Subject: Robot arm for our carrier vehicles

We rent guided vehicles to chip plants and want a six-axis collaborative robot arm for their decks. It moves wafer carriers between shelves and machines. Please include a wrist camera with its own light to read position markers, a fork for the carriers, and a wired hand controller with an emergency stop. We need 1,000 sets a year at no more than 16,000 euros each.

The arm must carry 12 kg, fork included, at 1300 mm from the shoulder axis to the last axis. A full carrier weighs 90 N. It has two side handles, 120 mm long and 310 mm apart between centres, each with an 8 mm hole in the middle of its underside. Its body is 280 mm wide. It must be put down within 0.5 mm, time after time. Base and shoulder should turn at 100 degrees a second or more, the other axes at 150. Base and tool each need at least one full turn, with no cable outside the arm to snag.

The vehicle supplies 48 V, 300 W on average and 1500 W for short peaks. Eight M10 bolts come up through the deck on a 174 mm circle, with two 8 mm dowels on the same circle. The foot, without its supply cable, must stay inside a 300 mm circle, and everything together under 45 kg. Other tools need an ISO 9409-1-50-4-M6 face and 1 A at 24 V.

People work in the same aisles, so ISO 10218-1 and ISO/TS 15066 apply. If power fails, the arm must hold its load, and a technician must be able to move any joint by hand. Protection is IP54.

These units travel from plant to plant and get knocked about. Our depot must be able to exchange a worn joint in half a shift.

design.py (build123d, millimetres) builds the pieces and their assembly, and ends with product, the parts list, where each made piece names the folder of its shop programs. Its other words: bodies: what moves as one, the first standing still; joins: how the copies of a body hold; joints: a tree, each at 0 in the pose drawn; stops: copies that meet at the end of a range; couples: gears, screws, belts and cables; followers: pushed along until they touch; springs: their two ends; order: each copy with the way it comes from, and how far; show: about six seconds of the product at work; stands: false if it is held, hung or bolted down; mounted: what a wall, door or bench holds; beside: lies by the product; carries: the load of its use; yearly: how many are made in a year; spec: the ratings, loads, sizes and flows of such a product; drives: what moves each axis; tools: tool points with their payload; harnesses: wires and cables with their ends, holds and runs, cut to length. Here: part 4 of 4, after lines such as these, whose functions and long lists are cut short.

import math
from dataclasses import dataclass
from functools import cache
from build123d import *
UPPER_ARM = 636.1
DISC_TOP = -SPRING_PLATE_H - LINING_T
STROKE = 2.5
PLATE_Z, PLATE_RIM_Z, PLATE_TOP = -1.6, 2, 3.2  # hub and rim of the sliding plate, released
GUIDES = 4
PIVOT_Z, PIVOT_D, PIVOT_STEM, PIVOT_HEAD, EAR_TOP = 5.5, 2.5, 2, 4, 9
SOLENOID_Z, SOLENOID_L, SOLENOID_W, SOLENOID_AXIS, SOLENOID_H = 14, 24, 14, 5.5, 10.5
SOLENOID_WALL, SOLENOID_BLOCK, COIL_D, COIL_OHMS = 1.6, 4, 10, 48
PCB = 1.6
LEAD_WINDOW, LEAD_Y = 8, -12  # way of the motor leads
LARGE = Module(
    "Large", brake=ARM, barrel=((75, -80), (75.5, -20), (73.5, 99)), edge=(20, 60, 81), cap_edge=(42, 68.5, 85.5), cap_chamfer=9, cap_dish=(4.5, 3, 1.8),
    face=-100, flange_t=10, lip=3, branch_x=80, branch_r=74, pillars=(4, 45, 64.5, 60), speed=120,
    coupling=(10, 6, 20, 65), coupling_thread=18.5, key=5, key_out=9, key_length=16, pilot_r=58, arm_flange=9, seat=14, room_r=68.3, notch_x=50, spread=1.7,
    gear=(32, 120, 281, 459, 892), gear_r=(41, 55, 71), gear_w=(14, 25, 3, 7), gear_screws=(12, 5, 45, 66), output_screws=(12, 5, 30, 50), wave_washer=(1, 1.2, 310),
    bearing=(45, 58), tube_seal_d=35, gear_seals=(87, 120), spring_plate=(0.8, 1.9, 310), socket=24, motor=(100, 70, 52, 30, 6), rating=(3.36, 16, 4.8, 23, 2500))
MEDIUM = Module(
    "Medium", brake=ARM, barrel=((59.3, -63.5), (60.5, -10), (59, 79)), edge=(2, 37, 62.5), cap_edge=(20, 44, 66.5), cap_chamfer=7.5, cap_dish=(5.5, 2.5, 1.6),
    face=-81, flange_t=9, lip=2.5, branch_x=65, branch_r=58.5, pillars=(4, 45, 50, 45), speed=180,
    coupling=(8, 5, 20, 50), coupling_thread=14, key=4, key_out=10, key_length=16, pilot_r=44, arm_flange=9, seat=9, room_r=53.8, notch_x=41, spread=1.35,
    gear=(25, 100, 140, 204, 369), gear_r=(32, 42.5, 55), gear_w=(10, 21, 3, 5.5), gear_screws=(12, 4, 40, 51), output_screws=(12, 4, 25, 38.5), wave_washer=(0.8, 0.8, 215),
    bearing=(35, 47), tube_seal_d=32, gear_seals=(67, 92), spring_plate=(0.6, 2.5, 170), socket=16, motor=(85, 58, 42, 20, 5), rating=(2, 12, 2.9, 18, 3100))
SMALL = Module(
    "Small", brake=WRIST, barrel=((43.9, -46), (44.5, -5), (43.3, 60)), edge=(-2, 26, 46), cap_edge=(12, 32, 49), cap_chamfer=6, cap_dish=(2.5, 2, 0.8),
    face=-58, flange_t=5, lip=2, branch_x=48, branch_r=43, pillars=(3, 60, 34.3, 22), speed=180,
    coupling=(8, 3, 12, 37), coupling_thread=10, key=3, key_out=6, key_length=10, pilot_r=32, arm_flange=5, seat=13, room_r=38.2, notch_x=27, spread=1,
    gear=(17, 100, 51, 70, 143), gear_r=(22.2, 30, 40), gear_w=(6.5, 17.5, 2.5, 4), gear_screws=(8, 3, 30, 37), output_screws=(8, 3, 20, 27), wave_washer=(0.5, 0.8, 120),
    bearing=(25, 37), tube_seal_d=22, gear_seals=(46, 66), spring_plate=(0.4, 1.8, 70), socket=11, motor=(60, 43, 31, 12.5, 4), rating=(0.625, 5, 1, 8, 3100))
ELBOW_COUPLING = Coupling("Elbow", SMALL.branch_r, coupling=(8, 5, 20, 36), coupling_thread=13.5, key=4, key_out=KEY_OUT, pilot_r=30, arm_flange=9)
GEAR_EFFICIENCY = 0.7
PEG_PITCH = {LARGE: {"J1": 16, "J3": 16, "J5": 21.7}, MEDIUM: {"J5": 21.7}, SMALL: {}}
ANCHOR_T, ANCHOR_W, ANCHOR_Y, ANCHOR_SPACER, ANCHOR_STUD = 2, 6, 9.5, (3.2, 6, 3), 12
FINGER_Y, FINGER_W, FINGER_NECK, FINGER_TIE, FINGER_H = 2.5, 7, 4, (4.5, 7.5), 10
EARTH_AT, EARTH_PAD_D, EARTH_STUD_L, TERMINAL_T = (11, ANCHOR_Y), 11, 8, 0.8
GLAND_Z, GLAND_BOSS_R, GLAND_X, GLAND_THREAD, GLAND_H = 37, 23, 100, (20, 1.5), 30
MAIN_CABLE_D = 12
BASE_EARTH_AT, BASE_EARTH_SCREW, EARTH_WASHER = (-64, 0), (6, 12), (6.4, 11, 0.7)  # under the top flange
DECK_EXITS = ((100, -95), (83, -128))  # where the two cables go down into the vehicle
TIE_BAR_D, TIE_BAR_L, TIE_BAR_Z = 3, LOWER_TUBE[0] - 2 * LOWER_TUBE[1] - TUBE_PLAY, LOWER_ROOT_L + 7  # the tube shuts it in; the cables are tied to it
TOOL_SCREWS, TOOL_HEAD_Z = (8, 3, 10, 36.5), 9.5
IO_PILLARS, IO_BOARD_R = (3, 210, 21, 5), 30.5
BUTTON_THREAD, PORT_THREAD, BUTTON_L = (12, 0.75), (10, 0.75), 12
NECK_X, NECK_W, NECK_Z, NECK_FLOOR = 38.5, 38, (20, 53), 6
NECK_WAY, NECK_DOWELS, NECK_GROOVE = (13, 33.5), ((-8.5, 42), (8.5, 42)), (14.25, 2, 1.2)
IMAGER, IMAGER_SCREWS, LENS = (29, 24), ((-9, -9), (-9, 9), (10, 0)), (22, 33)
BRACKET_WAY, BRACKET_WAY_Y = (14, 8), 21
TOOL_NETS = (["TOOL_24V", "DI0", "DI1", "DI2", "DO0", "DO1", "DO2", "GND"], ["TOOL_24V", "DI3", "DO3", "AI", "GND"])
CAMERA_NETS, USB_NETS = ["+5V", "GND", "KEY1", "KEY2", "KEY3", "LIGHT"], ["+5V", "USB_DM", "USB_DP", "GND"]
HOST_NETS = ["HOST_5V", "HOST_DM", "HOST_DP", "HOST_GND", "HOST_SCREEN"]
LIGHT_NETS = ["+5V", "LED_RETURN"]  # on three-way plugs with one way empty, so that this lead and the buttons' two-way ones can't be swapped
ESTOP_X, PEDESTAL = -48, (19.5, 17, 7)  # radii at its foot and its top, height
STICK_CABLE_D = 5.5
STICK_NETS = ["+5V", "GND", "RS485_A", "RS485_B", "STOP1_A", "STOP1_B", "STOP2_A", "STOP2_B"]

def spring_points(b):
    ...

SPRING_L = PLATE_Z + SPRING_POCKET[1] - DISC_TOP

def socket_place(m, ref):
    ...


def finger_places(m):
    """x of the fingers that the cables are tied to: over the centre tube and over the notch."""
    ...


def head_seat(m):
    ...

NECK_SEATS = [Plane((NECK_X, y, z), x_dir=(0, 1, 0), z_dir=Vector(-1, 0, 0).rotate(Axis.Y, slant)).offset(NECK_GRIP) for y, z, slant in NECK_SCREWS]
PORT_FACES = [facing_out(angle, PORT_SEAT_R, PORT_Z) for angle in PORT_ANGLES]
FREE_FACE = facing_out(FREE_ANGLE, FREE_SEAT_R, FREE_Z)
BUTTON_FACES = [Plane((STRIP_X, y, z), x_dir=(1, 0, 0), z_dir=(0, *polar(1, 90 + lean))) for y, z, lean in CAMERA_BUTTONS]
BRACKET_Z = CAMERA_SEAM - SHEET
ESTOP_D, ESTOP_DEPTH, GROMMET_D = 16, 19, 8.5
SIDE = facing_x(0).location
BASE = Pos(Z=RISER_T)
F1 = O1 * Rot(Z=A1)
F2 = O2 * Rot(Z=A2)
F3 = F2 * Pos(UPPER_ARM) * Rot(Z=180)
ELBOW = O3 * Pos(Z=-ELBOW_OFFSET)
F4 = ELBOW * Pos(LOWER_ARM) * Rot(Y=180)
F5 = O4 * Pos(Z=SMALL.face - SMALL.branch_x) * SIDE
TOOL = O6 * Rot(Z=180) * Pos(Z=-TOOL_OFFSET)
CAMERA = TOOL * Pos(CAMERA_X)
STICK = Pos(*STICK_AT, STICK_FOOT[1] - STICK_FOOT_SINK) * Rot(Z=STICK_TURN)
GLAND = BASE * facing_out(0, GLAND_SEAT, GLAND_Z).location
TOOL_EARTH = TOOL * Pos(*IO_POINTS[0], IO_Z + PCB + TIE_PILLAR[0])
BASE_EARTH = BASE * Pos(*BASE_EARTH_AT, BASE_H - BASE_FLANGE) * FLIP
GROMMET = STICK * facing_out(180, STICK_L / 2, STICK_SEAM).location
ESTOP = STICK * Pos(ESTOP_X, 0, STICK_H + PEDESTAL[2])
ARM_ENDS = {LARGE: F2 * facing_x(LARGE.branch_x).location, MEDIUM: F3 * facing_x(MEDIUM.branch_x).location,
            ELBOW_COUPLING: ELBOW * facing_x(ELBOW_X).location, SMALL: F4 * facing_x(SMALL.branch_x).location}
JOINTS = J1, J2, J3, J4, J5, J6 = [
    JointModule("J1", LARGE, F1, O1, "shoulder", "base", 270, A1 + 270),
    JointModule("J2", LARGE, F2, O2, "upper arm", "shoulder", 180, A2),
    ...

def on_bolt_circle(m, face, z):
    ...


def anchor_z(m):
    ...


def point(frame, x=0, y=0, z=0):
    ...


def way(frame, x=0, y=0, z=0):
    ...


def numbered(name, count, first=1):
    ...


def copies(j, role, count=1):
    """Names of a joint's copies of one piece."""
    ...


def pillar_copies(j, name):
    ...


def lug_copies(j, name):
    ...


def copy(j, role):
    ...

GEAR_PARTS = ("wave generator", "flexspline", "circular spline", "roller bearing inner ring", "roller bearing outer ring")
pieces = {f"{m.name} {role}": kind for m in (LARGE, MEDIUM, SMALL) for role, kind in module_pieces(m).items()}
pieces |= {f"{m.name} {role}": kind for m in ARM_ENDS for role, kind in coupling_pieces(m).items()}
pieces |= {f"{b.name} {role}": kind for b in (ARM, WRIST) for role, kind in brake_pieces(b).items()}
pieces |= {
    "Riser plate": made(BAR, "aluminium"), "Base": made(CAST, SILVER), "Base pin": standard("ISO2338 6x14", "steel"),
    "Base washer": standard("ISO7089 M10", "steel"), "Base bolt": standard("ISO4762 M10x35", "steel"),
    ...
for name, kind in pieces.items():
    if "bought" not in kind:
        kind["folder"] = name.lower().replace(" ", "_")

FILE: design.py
bodies = {name: [] for name in ("base", "shoulder", "upper arm", "lower arm", "wrist 1", "wrist 2", "end module")}
joins, joints, couples, drives, followers, springs, stops = [], [], [], [], [], [], []


def put(names, frame=None, x=0, y=0, z=0, **more):
    """A step of the order: the copies come from (x, y, z) off their place."""
    step = {"put": [names] if isinstance(names, str) else names, **more}
    if frame is not None:
        travel = math.hypot(x, y, z)
        step |= {"from": way(frame, x / travel, y / travel, z / travel), "travel": travel}
    return step


def group(name, steps, frame=None, **offset):
    return [{"group": name, "steps": steps}, put("@" + name, frame, **offset)]


def names_in(steps):
    return [n for step in steps for n in (names_in(step["steps"]) if "group" in step else step["put"]) if n[0] != "@"]


def joint_module(j):
    """Enters a joint's bodies, joins and drives, and gives the steps that build it on the bench."""
    m, b, f, name = j.size, j.brake, j.frame, j.name
    one, many = lambda role: copy(j, role), lambda role, count: copies(j, role, count)
    inner, (front, rear) = many("ball bearing inner ring", 2), many("ball bearing outer ring", 2)
    linings, guides, coils, pivots = many("brake lining", 2), many("Guide pin", GUIDES), many("Return spring", GUIDES), many("Pivot pin", 2)
    rotor, disc, plate, lever, plunger = (f"{name} {part}" for part in ("rotor", "brake slip", "brake plate", "brake lever", "brake plunger"))
    steps = [
        put(one("housing")), put(one("stator"), f, z=-100),
        *group(f"{name} gear", [
            put([one(role) for role in GEAR_PARTS]), put([inner[0], front], f, z=-15), put([inner[1], rear], f, z=45),  # pressed on by their inner rings
            *group(f"{name} rear bearing", [put(one("bearing plate")), put(one("shaft seal"), f, z=10), put(one("plate O-ring"), f, z=-15)], f, z=50),
            *group(f"{name} motor shaft", [put(one("motor shaft")), put(one("tube seal"), f, z=-35), put(one("rotor"), f, z=70)], f, z=35)], f, z=-120),
        put(many("gear screw", m.gear_screws[0]), f, z=-60),
        *group(f"{name} flange", [
            put(one("output flange")), put(one("flange O-ring"), f, z=15), put(one("centre tube"), f, z=25), put(one("wave washer"), f, z=140),
            put(one("key pin"), f, z=-10), put(many("coupling screw", m.coupling[0]), f, z=25)], f, z=-140),
        put(many("output screw", m.output_screws[0]), f, z=-45), put(linings[0], f, z=90),
        *group(f"{name} brake", [
            put(one("brake disc")), put(linings[1], f, z=10), put(one("spring plate"), f, z=10), put(one("preload ring"), f, z=10), put(coils, f, z=10),
            put(one("sliding plate"), f, z=40), put(guides, f, z=15), put(one("brake lever"), f, z=35), put(pivots[0], f, y=8), put(pivots[1], f, y=-8),
            put([one("Solenoid"), one("Solenoid plunger")], f, z=30), put(many("Solenoid washer", 2), f, y=8), put(many("Solenoid screw", 2), f, y=8)], f, z=90),
        put(lug_copies(j, "Brake screw"), f, z=90), put(one("ratchet"), f, z=90), put(one("circlip"), f, z=90),
        *group(f"{name} motor encoder", [put(one("encoder hub")), put(one("motor encoder ring"), f, z=10)], f, z=90),
        put(one("output encoder ring"), f, z=90), put(pillar_copies(j, "Board pillar"), f, z=90),
        put(one("drive board"), f, z=70), put(many("Anchor spacer", 2), f, z=70),
        *group(f"{name} anchor", [put(one("tie anchor")), put(one("Earth stud"), f, z=-10)], f, z=70),
        put(many("anchor pillar", 2), f, z=70), put(many("cap pillar", m.pillars[0] - 2), f, z=70)]
    moving = {
        j.flange_link: [*map(one, ("output flange", "circular spline", "roller bearing inner ring", "centre tube", "wave washer", "key pin", "output encoder ring")),
                        one("flange O-ring"), front, *many("coupling screw", m.coupling[0]), *many("output screw", m.output_screws[0])],
        rotor: [*map(one, ("wave generator", "motor shaft", "rotor", "tube seal", "ratchet", "circlip", "encoder hub", "motor encoder ring")), *inner],
        disc: [one("brake disc"), *guides], plate: [one("sliding plate")], lever: [one("brake lever"), *pivots], plunger: [one("Solenoid plunger")]}
    bodies[j.housing_link] += [n for n in names_in(steps) if not any(n in names for names in moving.values())]
    for body, names in moving.items():
        bodies.setdefault(body, []).extend(names)
    joins.extend([one(a), one(c), how] for a, c, how in (
        ("stator", "housing", "glue"), ("rotor", "motor shaft", "glue"), ("motor shaft", "wave generator", "press"), ("tube seal", "motor shaft", "press"),
        ("shaft seal", "bearing plate", "press"), ("centre tube", "output flange", "press"), ("key pin", "output flange", "press"),
        ("Earth stud", "tie anchor", "press"), ("encoder hub", "motor shaft", "glue"), ("motor encoder ring", "encoder hub", "glue"),
        ("output encoder ring", "centre tube", "glue")))
    joins.extend([ring, one("wave generator"), "press"] for ring in inner)
    joins.extend([pin, one(sheet), "stake"] for pins, sheet in ((guides, "brake disc"), (pivots, "brake lever")) for pin in pins)
    axis, links = way(f, z=1), list(bodies)
    on, moves = sorted((j.housing_link, j.flange_link), key=links.index)
    swing = math.degrees(math.asin(STROKE / -b.pivot_x))
    joints.extend([
        {"name": name, "type": "hinge", "on": on, "moves": moves, "at": point(f), "axis": axis, "range": [-j.limit - j.angle, j.limit - j.angle]},
        {"name": rotor, "type": "hinge", "on": j.housing_link, "moves": rotor, "at": point(f), "axis": axis},
        {"name": plunger, "type": "slide", "on": j.housing_link, "moves": plunger, "at": point(j.seat, 0, b.solenoid_y, SOLENOID_Z), "axis": axis, "range": [0, STROKE]},
        {"name": lever, "type": "hinge", "on": j.housing_link, "moves": lever, "at": point(j.seat, b.pivot_x, 0, PIVOT_Z), "axis": way(f, y=-1), "range": [0, swing]},
        {"name": disc, "type": "hinge", "on": j.housing_link, "moves": disc, "at": point(j.seat), "axis": axis, "holds_by": [linings[1], one("brake disc")]},
        {"name": plate, "type": "slide", "on": disc, "moves": plate, "at": point(j.seat, z=PLATE_Z), "axis": axis, "range": [0, STROKE]}])
    followers.extend([{"joint": lever, "between": [one("brake lever"), one("Solenoid plunger")], "toward": 1},
                      {"joint": plate, "between": [one("sliding plate"), one("brake lever")], "toward": 1}])
    stops.append({"joint": plate, "at": STROKE, "between": [one("sliding plate"), guides[0]]})
    springs.extend({"copy": coil, "from": [disc, point(j.seat, *p, DISC_TOP)], "to": [plate, point(j.seat, *p, DISC_TOP + SPRING_L)]}
                   for coil, p in zip(coils, spring_points(b)))
    couples.append({"follows": rotor, "drive": name, "ratio": (m.gear[1] + 1) * (1 if on == j.housing_link else -1),
                    "between": [one("wave generator"), one("circular spline" if on == j.housing_link else "flexspline")], "unit": True})
    rated, peak = (min(limit, int(torque * m.gear[1] * GEAR_EFFICIENCY)) for limit, torque in ((m.gear[2], m.rating[0]), (m.gear[3], m.rating[2])))
    drives.extend([{"joint": name, "by": [one("stator"), one("rotor")], "rated": rated, "peak": peak, "speed": m.speed, "brake": True},
                   {"joint": plunger, "by": [one("Solenoid"), one("Solenoid plunger")], "rated": 4, "peak": 7, "speed": 100}])
    return steps


def closing(j):
    """The steps that shut a joint once its cables are plugged."""
    steps = [put(copy(j, "Earth nut"), j.frame, z=70), put(copy(j, "joint band"), in_place="opened"), put(copy(j, "cap ring"), j.frame, z=90),
             put(copy(j, "cap O-ring"), j.frame, z=70), put(copy(j, "cap"), j.frame, z=70),
             put(pillar_copies(j, "Cap washer"), j.frame, z=15), put(pillar_copies(j, "Cap screw"), j.frame, z=15)]
    bodies[j.housing_link] += names_in(steps)
    return steps


def arm_screws(m):
    """Each screw is slid into its slot from the side with its washer on, then run down."""
    steps = []
    for k, place in enumerate(on_bolt_circle(m, ARM_ENDS[m], 0), 1):
        name = f"{m.name} arm screw {k} with washer"
        steps += [{"group": name, "steps": [put(f"{m.name} arm screw-{k}"), put(f"{m.name} arm washer-{k}", place, z=-25)]},
                  put("@" + name, path=[way(place, z=m.coupling[2] - head_seat(m) + 0.2), way(place, x=20)])]
    return steps


modules = {j: joint_module(j) for j in JOINTS}
ROOT, FOREARM = ARM_ENDS[LARGE], ARM_ENDS[ELBOW_COUPLING]
upper_arm = [put("Upper arm root-1"), put("Upper arm tube-1", ROOT, z=20), put("Upper arm head-1", ROOT, z=20),
             put("Large arm pin-1", ROOT, z=-10), put("Medium arm pin-1", ROOT, z=10)]
lower_arm = [put("Lower arm root-1"), put("Tie bar-1", FOREARM, y=85), put("Lower arm tube-1", FOREARM, z=20), put("Lower arm end-1", FOREARM, z=20),
             put("Elbow arm pin-1", FOREARM, z=-10), put("Small arm pin-1", FOREARM, z=10)]
end_module = [
    put("End body-1"), put(numbered("Hood pin", 2), TOOL, x=10), put("Hood O-ring-1", TOOL, x=10), put("Camera hood-1", TOOL, x=20),
    *[put(f"Hood screw-{k + 1}", TOOL * seat.location, z=60) for k, seat in enumerate(NECK_SEATS)], put("Button-1", TOOL * FREE_FACE.location, z=20),
    *[put(f"{name}-{k + 1}", TOOL * face.location, z=20) for name in ("Tool socket", "Socket cap") for k, face in enumerate(PORT_FACES)],
    *[put(f"Button-{k + 2}", TOOL * face.location, z=20) for k, face in enumerate(BUTTON_FACES)],
    *group("camera", [put("Camera bracket-1"), put(numbered("Short pillar", 3, 4), TOOL, z=10), put(numbered("Pillar nut", 3), TOOL, z=-10),
                      put("Camera-1", TOOL, z=-10), put(numbered("Camera screw", 3), TOOL, z=10),
                      put("Extender board-1", TOOL, z=10), put(numbered("Board screw", 3, 3), TOOL, z=10)], TOOL, z=-30),
    put(numbered("Camera pillar", 4), TOOL, z=-70), put("Light board-1", TOOL, z=-15),
    *group("camera shell", [put("Camera shell-1"), put("Camera gasket-1", TOOL, z=10)], TOOL, z=-70),
    *group("light window", [put("Light window-1"), put("Lens baffle-1", TOOL, z=10), put("Lens glass-1", TOOL, z=-10), put("Window O-ring-1", TOOL, z=10)], TOOL, z=-15),
    put(numbered("Window washer", 4), TOOL, z=-10), put(numbered("Window screw", 4), TOOL, z=-20)]
tool_end = [
    put("Indicator ring-1", TOOL, z=-75),
    *group("tool flange", [put("Tool flange-1"), put("Tool flange pin-1", TOOL, z=10), put(numbered("Short pillar", 3), TOOL, z=10), put("IO board-1", TOOL, z=10),
                           put(numbered("Board screw", 2), TOOL, z=10), put("Tie pillar-1", TOOL, z=10), put("Tool earth screw-1", TOOL, z=10)], TOOL, z=-85),
    put(numbered("Tool flange screw", TOOL_SCREWS[0]), TOOL, z=-25)]
fork = [
    *group("fork yoke", [put("Fork bridge-1"), put("Tool pin-1", TOOL, z=15), put(numbered("Fork cheek", 2), TOOL, z=-10), put(numbered("Fork screw", 4), TOOL, z=30)], TOOL, z=-70),
    put(numbered("Tool screw", 4), TOOL, z=-120),
    *group("fork tines", [put("Fork bar-1"), put(numbered("Tine key", 2), TOOL, z=15), put(numbered("Fork tine", 2), TOOL, z=10), put(numbered("Tine screw", 4), TOOL, z=35),
                          put(["Carrier pin-1", "Flat carrier pin-1"], TOOL, z=10), put(numbered("Fork stop", 4), TOOL, z=10), put(numbered("Stop screw", 4), TOOL, z=20)], TOOL, z=-30),
    put(numbered("Fork screw", 4, 5), TOOL, z=-30)]
hand_controller = [
    put("Controller top-1"), put(["Stop button body-1", "Stop button head-1"], STICK, z=25), put("Stop button nut-1", STICK, z=-25), put("Keypad-1", STICK, z=-20),
    put("Key board-1", STICK, z=-20), put("Controller grommet-1", STICK, z=-10), put("Controller bottom-1", STICK, z=-20), put(numbered("Controller screw", 4), STICK, z=-25),
    put(numbered("Controller foot", 4), STICK, z=-10)]
base = [put("Base-1"), put("Cable gland-1", GLAND, z=20), put("Earth washer-1", BASE_EARTH, z=15), put("Earth screw-1", BASE_EARTH, z=20)]
order = [
    put("Riser plate-1"), put(numbered("Base pin", 2), BASE, z=15), *group("base", base, BASE, z=15), put(numbered("Base washer", 4), BASE, z=60),
    put(numbered("Base bolt", 4), BASE, z=90),
    *group("J1", modules[J1], F1, z=30), *group("J2", modules[J2], F2, z=30), *group("upper arm", upper_arm, ROOT, z=20), *arm_screws(LARGE),
    *group("J3", modules[J3], ROOT, z=20), *arm_screws(MEDIUM), put("Elbow-1", F3, z=-30), *group("lower arm", lower_arm, FOREARM, z=20), *arm_screws(ELBOW_COUPLING),
    *group("J4", modules[J4], FOREARM, z=20), *arm_screws(SMALL), *group("J5", modules[J5], F4, z=-20), *group("J6", modules[J6], F5, z=-20),
    *group("end module", end_module, TOOL, z=-30), *tool_end, *[step for j in JOINTS for step in closing(j)],
    *[put(band, in_place="opened") for band in (f"{m.name} arm band-1" for m in ARM_ENDS)],
    *fork, *group("hand controller", hand_controller, STICK, z=60)]
bodies["upper arm"] += [*names_in(upper_arm + arm_screws(LARGE) + arm_screws(MEDIUM)), "Large arm band-1", "Medium arm band-1"]
bodies["lower arm"] += [*names_in(lower_arm + arm_screws(ELBOW_COUPLING) + arm_screws(SMALL)), "Elbow-1", "Elbow arm band-1", "Small arm band-1"]
bodies["end module"] += names_in(end_module + tool_end + fork)
# An arm's two ends are finished first. It cures in a jig that holds them by their faces, spigots and key holes, and so sets its two axes parallel.
joins += [
    ["Upper arm tube-1", "Upper arm root-1", "glue"], ["Upper arm tube-1", "Upper arm head-1", "glue"],
    ["Lower arm tube-1", "Lower arm root-1", "glue"], ["Lower arm tube-1", "Lower arm end-1", "glue"],
    ["Tie bar-1", "Lower arm root-1", "glue"], ["Tie bar-1", "Lower arm tube-1", "glue"],  # the bar's ends lie in the epoxy of the lap
    ["Lens baffle-1", "Light window-1", "glue"], ["Lens glass-1", "Lens baffle-1", "glue"],
    ["Large arm pin-1", "Upper arm root-1", "press"], ["Medium arm pin-1", "Upper arm head-1", "press"],
    ["Elbow arm pin-1", "Lower arm root-1", "press"], ["Small arm pin-1", "Lower arm end-1", "press"], ["Tool flange pin-1", "Tool flange-1", "press"],
    *[[pin, "End body-1", "press"] for pin in numbered("Hood pin", 2)], *[[key, "Fork bar-1", "press"] for key in numbered("Tine key", 2)],
    ["Carrier pin-1", "Fork tine-1", "press"], ["Flat carrier pin-1", "Fork tine-2", "press"], *[[foot, "Controller bottom-1", "glue"] for foot in numbered("Controller foot", 4)],
    ["Base pin-1", "Riser plate-1", "press"], ["Base pin-2", "Riser plate-1", "press"], ["Tool pin-1", "Fork bridge-1", "press"]]


# ================================================================ wiring
# Supply and signals come from the control box in the vehicle, which is left out; it holds the 20 A slow fuse and the brake chopper.
#   48 V, 6.3 A mean, 31 A peak   main cable, then from drive board to drive board: 2 + 2 x AWG16 up to J3, 1 + 1 x AWG19 up to J6, AWG22 beyond
#   fuses for the thinner wires   on the drive boards: 7 A slow behind J3, 5 A slow behind each wrist joint, 1 A for each brake
#   5 V and 3.3 V                 made from 48 V on each drive board and on the IO board
#   24 V, 1.5 A                   made on the IO board, fused at 2 A, for the two tool sockets: 2 A contacts, AWG24; four self-protected outputs
#   motors, 23 / 18 / 8 A peak    bridge of the joint's drive board, socket J5: 23 A contacts at J1 to J3, 10 A at the wrist
#   brakes, 1 A for 0.1 s         two transistors in series on the same board, socket J6, then pulsed to hold on 1.3 W; springs set them when either opens
#   encoders, two a joint         reader chips on the underside of the same board, no cable; J1 and J6 store their turn as the power fails
#   earth                         green-yellow from the control box, where alone it meets the 48 V return, to the base's screw, from stud to stud
#                                 of the joints, and to the tool flange; the fork drains through the masked seats and threads of its screws
#   EtherCAT                      two twisted pairs, sockets J2 and J4; screened up to J4, with the screens on the housings
#   camera USB                    a screened 90 ohm cable of its own, from the isolating repeater on the extender board to one plug under J1's cap
#   camera, light, three buttons  extender board, fed with 5 V from the IO board; the free button goes to the IO board
#   stop button                   two opening contacts, through the controller's cable to the control box, which slows the arm on its motors,
#                                 takes away the permit of bridges and brakes, and then drops the 48 V (stop category 1)
harnesses = []
# The pairs of a link: net at its first and second end, first pin at each, colours; each pair's screen has the next pin
PAIRS = (("OUT_RX", "IN_TX", 4, 1, ("yellow", "orange")), ("OUT_TX", "IN_RX", 1, 4, ("white", "blue")))
SCREENED_PAIR = {"kind": "1x2x0.05 screened twisted pair, PTFE torsion cable", "d": 1.7}
BARE_PAIR = {"kind": "1x2x0.05 twisted pair, PTFE torsion cable", "d": 1.4}  # for the short links of the wrist: no braid or jacket to tire
USB_CABLE = {"kind": "1x2x0.08 + 2x0.08 screened USB 2.0 PTFE torsion cable", "d": 2}
COLOURS = ["red", "black", "green", "violet", "white", "yellow", "blue", "grey"]
HIGH_ARCH = 40  # over the tall Mega-Fit plugs
ON_FINGER = {LARGE: (-0.5, 2.2), MEDIUM: (-0.5, 2.2), SMALL: (1.2, -2)}  # a link's wires and the camera's cable, from the middle of a tie finger
CUT = {  # free lengths of each harness, run by run
    "Main cable": (200, 59, 410, 80, 55, 30, 105, 175), "Shoulder": (65, 50, 45, 360, 80, 55, 30), "Upper arm": (65, 50, 45, 620, 50, 50, 35),
    "Lower arm": (60, 47, 28, 265, 465, 34, 33, 26), "Wrist 1": (41, 34, 28, 156, 34, 33, 26), "Wrist 2": (41, 34, 28, 156, 34, 33, 26),
    "End module": (41, 34, 28, 245, 42, 70, 27), "Camera cable": (75, 205, 85, 600, 75, 265, 450, 195, 195, 250, 110),
    **{f"{j.name} motor": [{LARGE: 125, MEDIUM: 115, SMALL: 80}[j.size]] for j in JOINTS},
    **{f"{j.name} brake": [{LARGE: 35, MEDIUM: 28, SMALL: 20}[j.size]] for j in JOINTS},
    "Tool socket 1": [70], "Tool socket 2": [66], "Button 1": [62], "Button 2": [55], "Button 3": [70], "Button 4": [75],
    "Camera link": [100], "Camera USB": [50], "Camera light": [80], "Controller cable": (170, 11, 58), "Stop button": [40]}


def harness(name, after, ends, runs, wires, holds=None, **more):
    """Enters a harness; each None in a run takes the next of its cut lengths."""
    lengths = iter(CUT.get(name, ()))
    for run in runs:
        via = run["via"] if isinstance(run, dict) else run
        via[:] = [next(lengths, 0) if step is None else step for step in via]
    harnesses.append({"name": name, "after": after, "ends": ends, "holds": holds or {}, "runs": runs, "wires": wires, **more})


def socket(board, ref, **more):
    return {"board": board, "ref": ref, **more}


def terminal(on, by, frame, place, out, row, pitch):
    return {"on": on, "by": by, "at": point(frame, *place), "out": way(frame, *out), "row": way(frame, *row), "pitch": pitch}


def straight_through(nets, a, b, size="AWG28 PTFE", amps=0.5):
    return [[net, f"{a}.{k + 1}", f"{b}.{k + 1}", f"{size} {COLOURS[k]}", amps if net[0] in "+T" or net == "GND" else 0.05] for k, net in enumerate(nets)]


def over(j, ref, x, y, height, share=0.5):
    """A point of the arch from (x, y) to a socket of the drive board."""
    m = j.size
    (u, v), _ = socket_place(m, ref)
    return point(j.frame, x + (u - x) * share, y + (v - y) * share, m.board_z + PCB + (HIGH_ARCH if ref in PEG_PITCH[m] else height * (1 if m is SMALL else 1.25)))


def ring(on, size, frame, x, y):
    """A ring terminal that lies on the frame's xy plane, its wire leaving along (x, y)."""
    return {"on": on, "by": f"ring M{size}", "at": point(frame), "out": way(frame, x, y), "row": way(frame, z=1)}


def finger_tie(j, k, y, aside):
    m = j.size
    return {"tie": copy(j, "tie anchor"), "at": point(j.frame, finger_places(m)[k] + aside, y, anchor_z(m) + sum(FINGER_TIE) / 2), "along": way(j.frame, z=1)}


def bundle_y(m):
    return FINGER_Y - (2.8 if m is SMALL else 3.7)


def board_side(j, side, tag):
    """Ends, tie and runs where a link harness meets a drive board, and the way on from the tie, through the tube or the branch."""
    m, f, k = j.size, j.frame, side == "branch"
    (x, y), (power, data), board = (finger_places(m)[k], bundle_y(m)), (("J1", "J2"), ("J3", "J4"))[k], copy(j, "drive board")
    stud = f * Pos(*EARTH_AT, anchor_z(m) + ANCHOR_T + k * TERMINAL_T) * Rot(Z=0 if k else 180)
    ends = {f"power {tag}": socket(board, power, fitted_in_place=True, keyed="by its length"), f"data {tag}": socket(board, data, keyed="by its length"),
            f"earth {tag}": ring(copy(j, "Earth stud"), 3, stud, 1, 0)}
    runs = [[f"power {tag}", None, over(j, power, x, y, 22.5), tag], [f"data {tag}", None, *[over(j, data, x, y, 17, share) for share in (0.85, 0.15)], tag],
            [f"earth {tag}", None, point(stud, 18, 0, 10), tag]]
    onward = [point(f, m.floor_x + 2, 3, m.seat + 4), point(f, m.branch_x)] if k else [point(f), point(f, z=m.face)]
    return ends, {tag: finger_tie(j, k, y, k * ON_FINGER[m][0])}, runs, onward


def power_wires(pairs, amps, size=None, start="power a"):
    plus = "+48V" if pairs == 2 else "FUSED_48V>+48V"
    size = size or ("AWG16" if pairs == 2 else "AWG19")
    wires = [[net, f"{start}.{k}", f"power b.{k}", f"{size} PTFE flex {colour}", amps / pairs] for k, (net, colour) in enumerate([(plus, "red"), ("GND", "black")] * pairs, 1)]
    return [*wires, ["PE", "strip.5" if start == "strip" else "earth a.1", "earth b.1", f"{size} PTFE flex green-yellow", 0]]


def data_pairs(cable=SCREENED_PAIR, pairs=PAIRS, start="data a"):
    return [cable | {"from": start, "to": "data b",
                     "cores": [[net, str(a + k), str(b + k), colour, 0.02] for k, (net, colour) in
                               enumerate(zip([*(f"{near}{side}>" * (near != far) + far + side for side in "PN"), "PE"], colours + ("screen",) * (cable is SCREENED_PAIR)))]}
            for near, far, a, b, colours in pairs]


def usb_cable(start, end, first=1):
    cores = [[net, str(first + k), str(k + 1), colour, 0.06] for k, (net, colour) in enumerate(zip(HOST_NETS, ("red", "white", "green", "black", "screen")))]
    return USB_CABLE | {"from": start, "to": end, "cores": cores}


def link(name, after, near, far, pairs, amps, between=(), size=None, **cover):
    """Power, earth and data from one board to the next. Over a joint they lie loose from tie to tie, so that each thin wire twists by itself."""
    (ends, holds, runs, out), (far_ends, far_holds, far_runs, back) = near, far
    trunk = {"via": ["a", None, *out, *between, *reversed(back if between else back[:-1]), "b"], **cover}
    harness(name, after, ends | far_ends, [*runs, trunk, *far_runs], power_wires(pairs, amps, size), holds | far_holds,
            cables=data_pairs(SCREENED_PAIR if pairs == 2 else BARE_PAIR))


def bar_tie(side):
    return {"tie": "Tie bar-1", "at": point(FOREARM, side * (TIE_BAR_D / 2 + 3), 0, TIE_BAR_Z), "along": way(FOREARM, z=1)}


def loop(frame, *points):
    return [point(frame, *polar(r, angle), z) for r, angle, z in points]


def camera_plug(side, mate):
    return {"by": "JST SM 5", "at": point(F1, 0, -25, LARGE.board_z + 52), "out": way(F1, x=side), "row": way(F1, y=1), "body": "shoulder", "mates": mate, "fitted_in_place": True}


# At J1, J2 and J6 a loop round the axis, in the base, in J1's branch and in the end body, shares the twist with the length in the tube.
ends, holds, runs, onward = board_side(J1, "tube", "b")
ends, holds = ({name: place | {"after": "@J1"} for name, place in places.items()} for places in (ends | {"camera": camera_plug(-1, "Camera cable.host")}, holds))
wires = [*power_wires(2, 6.3, start="strip"), ["PE", "strip.6", "base.1", "AWG16 PTFE flex green-yellow", 0]]
inner = [*data_pairs(pairs=[(far, far, b + 6, b, colours) for _, far, _, b, colours in PAIRS], start="strip"), usb_cable("strip", "camera", 13)]
cores = [[net, str(k), str(k), size, amps] for k, (net, _, _, size, amps) in enumerate(wires + [core for cable in inner for core in cable["cores"]], 1)]

harness("Main cable", "Earth washer-1",
        ends | {"deck": {"by": "open", "at": [*DECK_EXITS[0], 6.5], "out": [0.83, -0.3, 0.47]}, "strip": {"by": "strip", "at": point(GLAND, z=-35), "along": way(GLAND, z=-1)},
                "base": ring("Earth washer-1", BASE_EARTH_SCREW[0], BASE_EARTH * Pos(Z=EARTH_WASHER[2]), 1, 0)},
        [["deck", None, [135, -100, 24], [168, -70, 42], [168, -28, 55], "gland", None, "strip"],
         ["strip", None, *loop(BASE, (38, -60, 30), (42, -140, 22), (36, 130, 20), (14, 60, 30)), *onward[::-1], "b"], *runs,
         ["b", None, point(F1, -40, -8, LARGE.board_z + 50), "camera"], ["strip", None, *loop(BASE, (50, 45, 48), (50, 110, 50)), "base"]], wires,
        holds | {"gland": {"by": "Cable gland-1", "at": point(GLAND, z=GLAND_H - 6), "along": way(GLAND, z=-1)}},
        cables=[{"kind": "6x1.3 + 2x2x0.05 + 4x0.08 hybrid cable, black", "d": MAIN_CABLE_D, "from": "deck", "to": "strip", "cores": cores}, *inner])
*branch, (notch, mouth) = board_side(J1, "branch", "a")
link("Shoulder", "@J2", (*branch, [*loop(F1 * SIDE, (30, -45, 60), (30, -100, 60), (19, -170, 61), (24, 110, 62), (18, 50, 64)), mouth]), board_side(J2, "tube", "b"), 2, 5.4)
link("Upper arm", "@J3", board_side(J2, "branch", "a"), board_side(J3, "branch", "b"), 2, 3.6, [point(F2, UPPER_ARM / 2)], cover="braid")
# The lower arm's harness is tied to its bar on the bench, once the arm is bonded; its ends are threaded as the arm is joined.
(ends, holds, runs, out), (far_ends, far_holds, far_runs, back) = board_side(J3, "tube", "a"), board_side(J4, "branch", "b")
ends, holds = ({name: place | {"after": "@J4"} for name, place in places.items()} for places in (ends | far_ends, holds | far_holds))
trunk = [["a", None, *out, point(ELBOW, 15, 0, 14), "bar"], {"via": ["bar", None, *back[::-1], "b"], "cover": "braid"}]
harness("Lower arm", "Small arm pin-1", ends, [*runs, *trunk, *far_runs], power_wires(1, 2.5),
        holds | {"bar": bar_tie(1)}, cables=data_pairs())
link("Wrist 1", "@J5", board_side(J4, "tube", "a"), board_side(J5, "branch", "b"), 1, 2)
link("Wrist 2", "@J6", board_side(J5, "tube", "a"), board_side(J6, "branch", "b"), 1, 1.5)


def pillar_tie(offset, z):
    return {"tie": "Tie pillar-1", "at": point(TOOL, *polar(IO_PILLARS[2] + offset, IO_PILLARS[1]), z), "along": way(TOOL, *polar(1, IO_PILLARS[1] - 90))}


link("End module", "@end module", board_side(J6, "tube", "a"),
     ({"power b": socket("IO board-1", "J1"), "data b": socket("IO board-1", "J2"), "earth b": ring("Tie pillar-1", 3, TOOL_EARTH, 0, 1)},
      {"b": pillar_tie(5.3, 35)}, [["b", None, "power b"], ["b", None, "data b"], ["b", None, "earth b"]], []), 1, 1,
     loop(TOOL, (14, 90, 44), (23, 20, 46), (23, -45, 47), (24, -100, 42)), "AWG22")


def camera_tie(j, k):
    """The camera's cable lies beside the link's wires on their finger."""
    return finger_tie(j, k, FINGER_Y - USB_CABLE["d"] / 2 - 0.3, ON_FINGER[j.size][1]) | {"after": "@end module"}


def camera_notch(j):
    return point(j.frame, j.size.floor_x + 7, 1, j.size.seat + 8)


def camera_tube(j, z):
    return point(j.frame, FINGER_W / 2, -2, z)


# It is tied to the lower arm's bar on the bench, and threaded both ways from there. In J2 and J3 it is tied to both fingers;
# in the wrist to the outer one only, so that its arch over the board shares the twist.
wrist = [step for j in (J4, J5, J6) for step in (camera_notch(j), j.name, None, point(j.frame, finger_places(SMALL)[1] / 2, -6, anchor_z(SMALL) + 19),
                                                 camera_tube(j, SMALL.board_z), camera_tube(j, SMALL.race_z))]
harness("Camera cable", "Small arm pin-1", {"host": camera_plug(1, "Main cable.camera") | {"after": "@end module"}, "board": socket("Extender board-1", "J7", after="Button-4")},
        [["host", None, "J1", None, camera_notch(J1), camera_tube(J2, LARGE.race_z), "J2 tube", None, "J2", None, camera_notch(J2), point(F2, UPPER_ARM / 2, -10), camera_notch(J3),
          "J3", None, "J3 tube", None, point(F3, 2, 4, MEDIUM.face), point(ELBOW, 12, 8, 4), "bar", None, *wrist,
          *loop(TOOL, (10, 60, 40), (18, -10, 36), (19, -80, 32)), "pillar", None, *loop(TOOL, (12, 110, 33)), point(TOOL, NECK_X, 0, NECK_WAY[1] - 2), "board"]], [],
        {j.name: camera_tie(j, 1) for j in JOINTS} | {f"{j.name} tube": camera_tie(j, 0) for j in (J2, J3)} | {"bar": bar_tie(-1), "pillar": pillar_tie(-4, 29) | {"after": "@end module"}},
        cables=[usb_cable("host", "board")])
for j in JOINTS:
    m, f, board, notch = j.size, j.frame, copy(j, "drive board"), j.size.notch_x + 5
    winding = (math.sqrt(m.winding_r ** 2 - LEAD_Y ** 2), LEAD_Y, m.lead_z)
    size, amps = {LARGE: "AWG14", MEDIUM: "AWG16", SMALL: "AWG20"}[m], m.rating[1]
    harness(f"{j.name} motor", board, {"motor": terminal(copy(j, "stator"), "lead", f, winding, (1, 0, 0), (0, 1, 0), 2.5 if m is LARGE else 2.1), "board": socket(board, "J5", fitted_in_place=True)},
            [["motor", None, point(f, m.floor_x + 4, LEAD_Y + 2, m.lead_z + 6), point(f, notch, LEAD_Y + 1, m.board_z), over(j, "J5", notch, LEAD_Y, 22.5), "board"]],
            [[phase, f"motor.{k}", f"board.{k}", f"{size} PTFE {colour}", amps] for k, (phase, colour) in enumerate(zip("UVW", ("brown", "black", "grey")), 1)])
    coil = (-SOLENOID_W / 2, j.brake.solenoid_y, SOLENOID_Z + SOLENOID_L - SOLENOID_BLOCK - 1)
    harness(f"{j.name} brake", board, {"coil": terminal(copy(j, "Solenoid"), "lead", j.seat, coil, (-1, 0, 0), (0, 1, 0), 1), "board": socket(board, "J6")},
            [["coil", None, "board"]], straight_through(["BRAKE_48V", "BRAKE"], "coil", "board", amps=0.17))

for k, (face, nets) in enumerate(zip(PORT_FACES, TOOL_NETS), 1):
    rear = terminal(f"Tool socket-{k}", "lead", TOOL * face.location, (0, 0, -BUTTON_L), (0, 0, -1), (0, 1, 0), 1)
    harness(f"Tool socket {k}", "Indicator ring-1", {"socket": rear, "board": socket("IO board-1", f"J{k + 2}", fitted_in_place=True)}, [["socket", None, "board"]],
            straight_through(nets, "socket", "board", "AWG24 PTFE", 1.5))
BUTTON_SOCKETS = [("IO board-1", "J5", "FREE", "Indicator ring-1"), ("Extender board-1", "J3", "KEY1", "Button-4"),
                  ("Extender board-1", "J4", "KEY2", "Button-4"), ("Extender board-1", "J5", "KEY3", "Button-4")]
for k, (face, (board, ref, net, after)) in enumerate(zip([FREE_FACE, *BUTTON_FACES], BUTTON_SOCKETS), 1):
    rear = terminal(f"Button-{k}", "lead", TOOL * face.location, (0, 0, -BUTTON_L), (0, 0, -1), (1, 0, 0), 2)
    harness(f"Button {k}", after, {"button": rear, "board": socket(board, ref, keyed="by a label")}, [["button", None, "board"]], straight_through([net, "GND"], "button", "board", amps=0.05))
harness("Camera link", "Button-4", {"io": socket("IO board-1", "J6", keyed="by a label"), "camera": socket("Extender board-1", "J1")},
        [{"via": ["io", None, point(TOOL, NECK_X, 0, NECK_WAY[1] + 2), "camera"], "cover": "twisted"}], straight_through(CAMERA_NETS, "io", "camera", amps=0.7))
usb = terminal("Camera-1", "lead", CAMERA, (0, -IMAGER[0] / 2, BRACKET_Z - 10), (0, -1, 0), (1, 0, 0), 1)
harness("Camera USB", "Extender board-1", {"camera": usb, "board": socket("Extender board-1", "J2")},
        [{"via": ["camera", None, point(CAMERA, 0, -BRACKET_WAY_Y, BRACKET_Z), "board"], "cover": "twisted"}], straight_through(USB_NETS, "camera", "board", amps=0.4))
harness("Camera light", "Extender board-1", {"board": socket("Extender board-1", "J6", keyed="by a label"), "light": socket("Light board-1", "J1", after="Light board-1")},
        [["board", None, point(CAMERA, 0, BRACKET_WAY_Y, BRACKET_Z), "light"]], straight_through(LIGHT_NETS, "board", "light", amps=0.3))

cores = straight_through(STICK_NETS, "strip", "board", "AWG26", 0.1)
harness("Controller cable", "Controller grommet-1",
        {"deck": {"by": "open", "at": [*DECK_EXITS[1], 3], "out": [1, 0.1, 0]}, "strip": {"by": "strip", "at": point(GROMMET, z=-5), "along": way(GROMMET, z=-1)},
         "board": socket("Key board-1", "J1", fitted_in_place=True)},
        [["deck", None, [125, -112, 3], [160, -58, 3], "grommet", None, "strip"], ["strip", None, point(STICK, ESTOP_X - 2, -14, 11), "board"]], cores,
        {"grommet": {"by": "Controller grommet-1", "at": point(GROMMET, z=6), "along": way(GROMMET, z=-1)}},
        cables=[{"kind": "8x0.14 control cable, black", "d": STICK_CABLE_D, "from": "deck", "to": "strip",
                 "cores": [[net, str(k), str(k), size, amps] for k, (net, _, _, size, amps) in enumerate(cores, 1)]}])
contacts = terminal("Stop button body-1", "solder", ESTOP, (0, ESTOP_D / 2, 6 - ESTOP_DEPTH), (0, 1, 0), (0, 0, 1), 2)
harness("Stop button", "Key board-1", {"button": contacts, "board": socket("Key board-1", "J2")}, [["button", None, "board"]],
        straight_through(STICK_NETS[4:], "button", "board", "AWG26"))

product = {
    "name": "Six-axis collaborative robot arm, 12 kg, 1300 mm, with camera and wafer-carrier fork",
    "yearly": 1000,
    "pieces": pieces, "bodies": bodies, "joins": joins, "joints": joints, "couples": couples, "drives": drives,
    "followers": followers, "springs": springs, "stops": stops, "harnesses": harnesses, "order": order,
    "tools": [{"on": "Tool flange-1", "at": point(TOOL), "payload_kg": 12}],
    "carries": [{"on": numbered("Fork tine", 2), "newtons": 90}],  # the rated 12 kg include the fork
    "stands": False, "mounted": ["Riser plate-1"], "beside": names_in(hand_controller),
    "show": [{"move": {"J1": 20, "J2": 42, "J3": -32, "J4": 10, "J6": -35}, "seconds": 1.4},
             {"move": {"J1": 20, "J2": 38, "J3": -38, "J4": 0, "J6": -35}, "seconds": 0.6},
             {"move": {"J1": -85, "J2": 20, "J3": -12, "J4": 8, "J6": 70}, "seconds": 1.5},
             {"move": {"J1": -85, "J2": 35, "J3": -50, "J4": 25, "J5": -45, "J6": -205}, "seconds": 1.7},
             {"move": {"J1": 0, "J2": 0, "J3": 0, "J4": 0, "J5": 0, "J6": 0}, "seconds": 1.5}],
    "spec": {"grams": 38000, "volts": 48, "watts": 300, "ip": 54, "mates": [["Tool flange-1", "PCD 50"], ["Riser plate-1", "PCD 174"]]}}
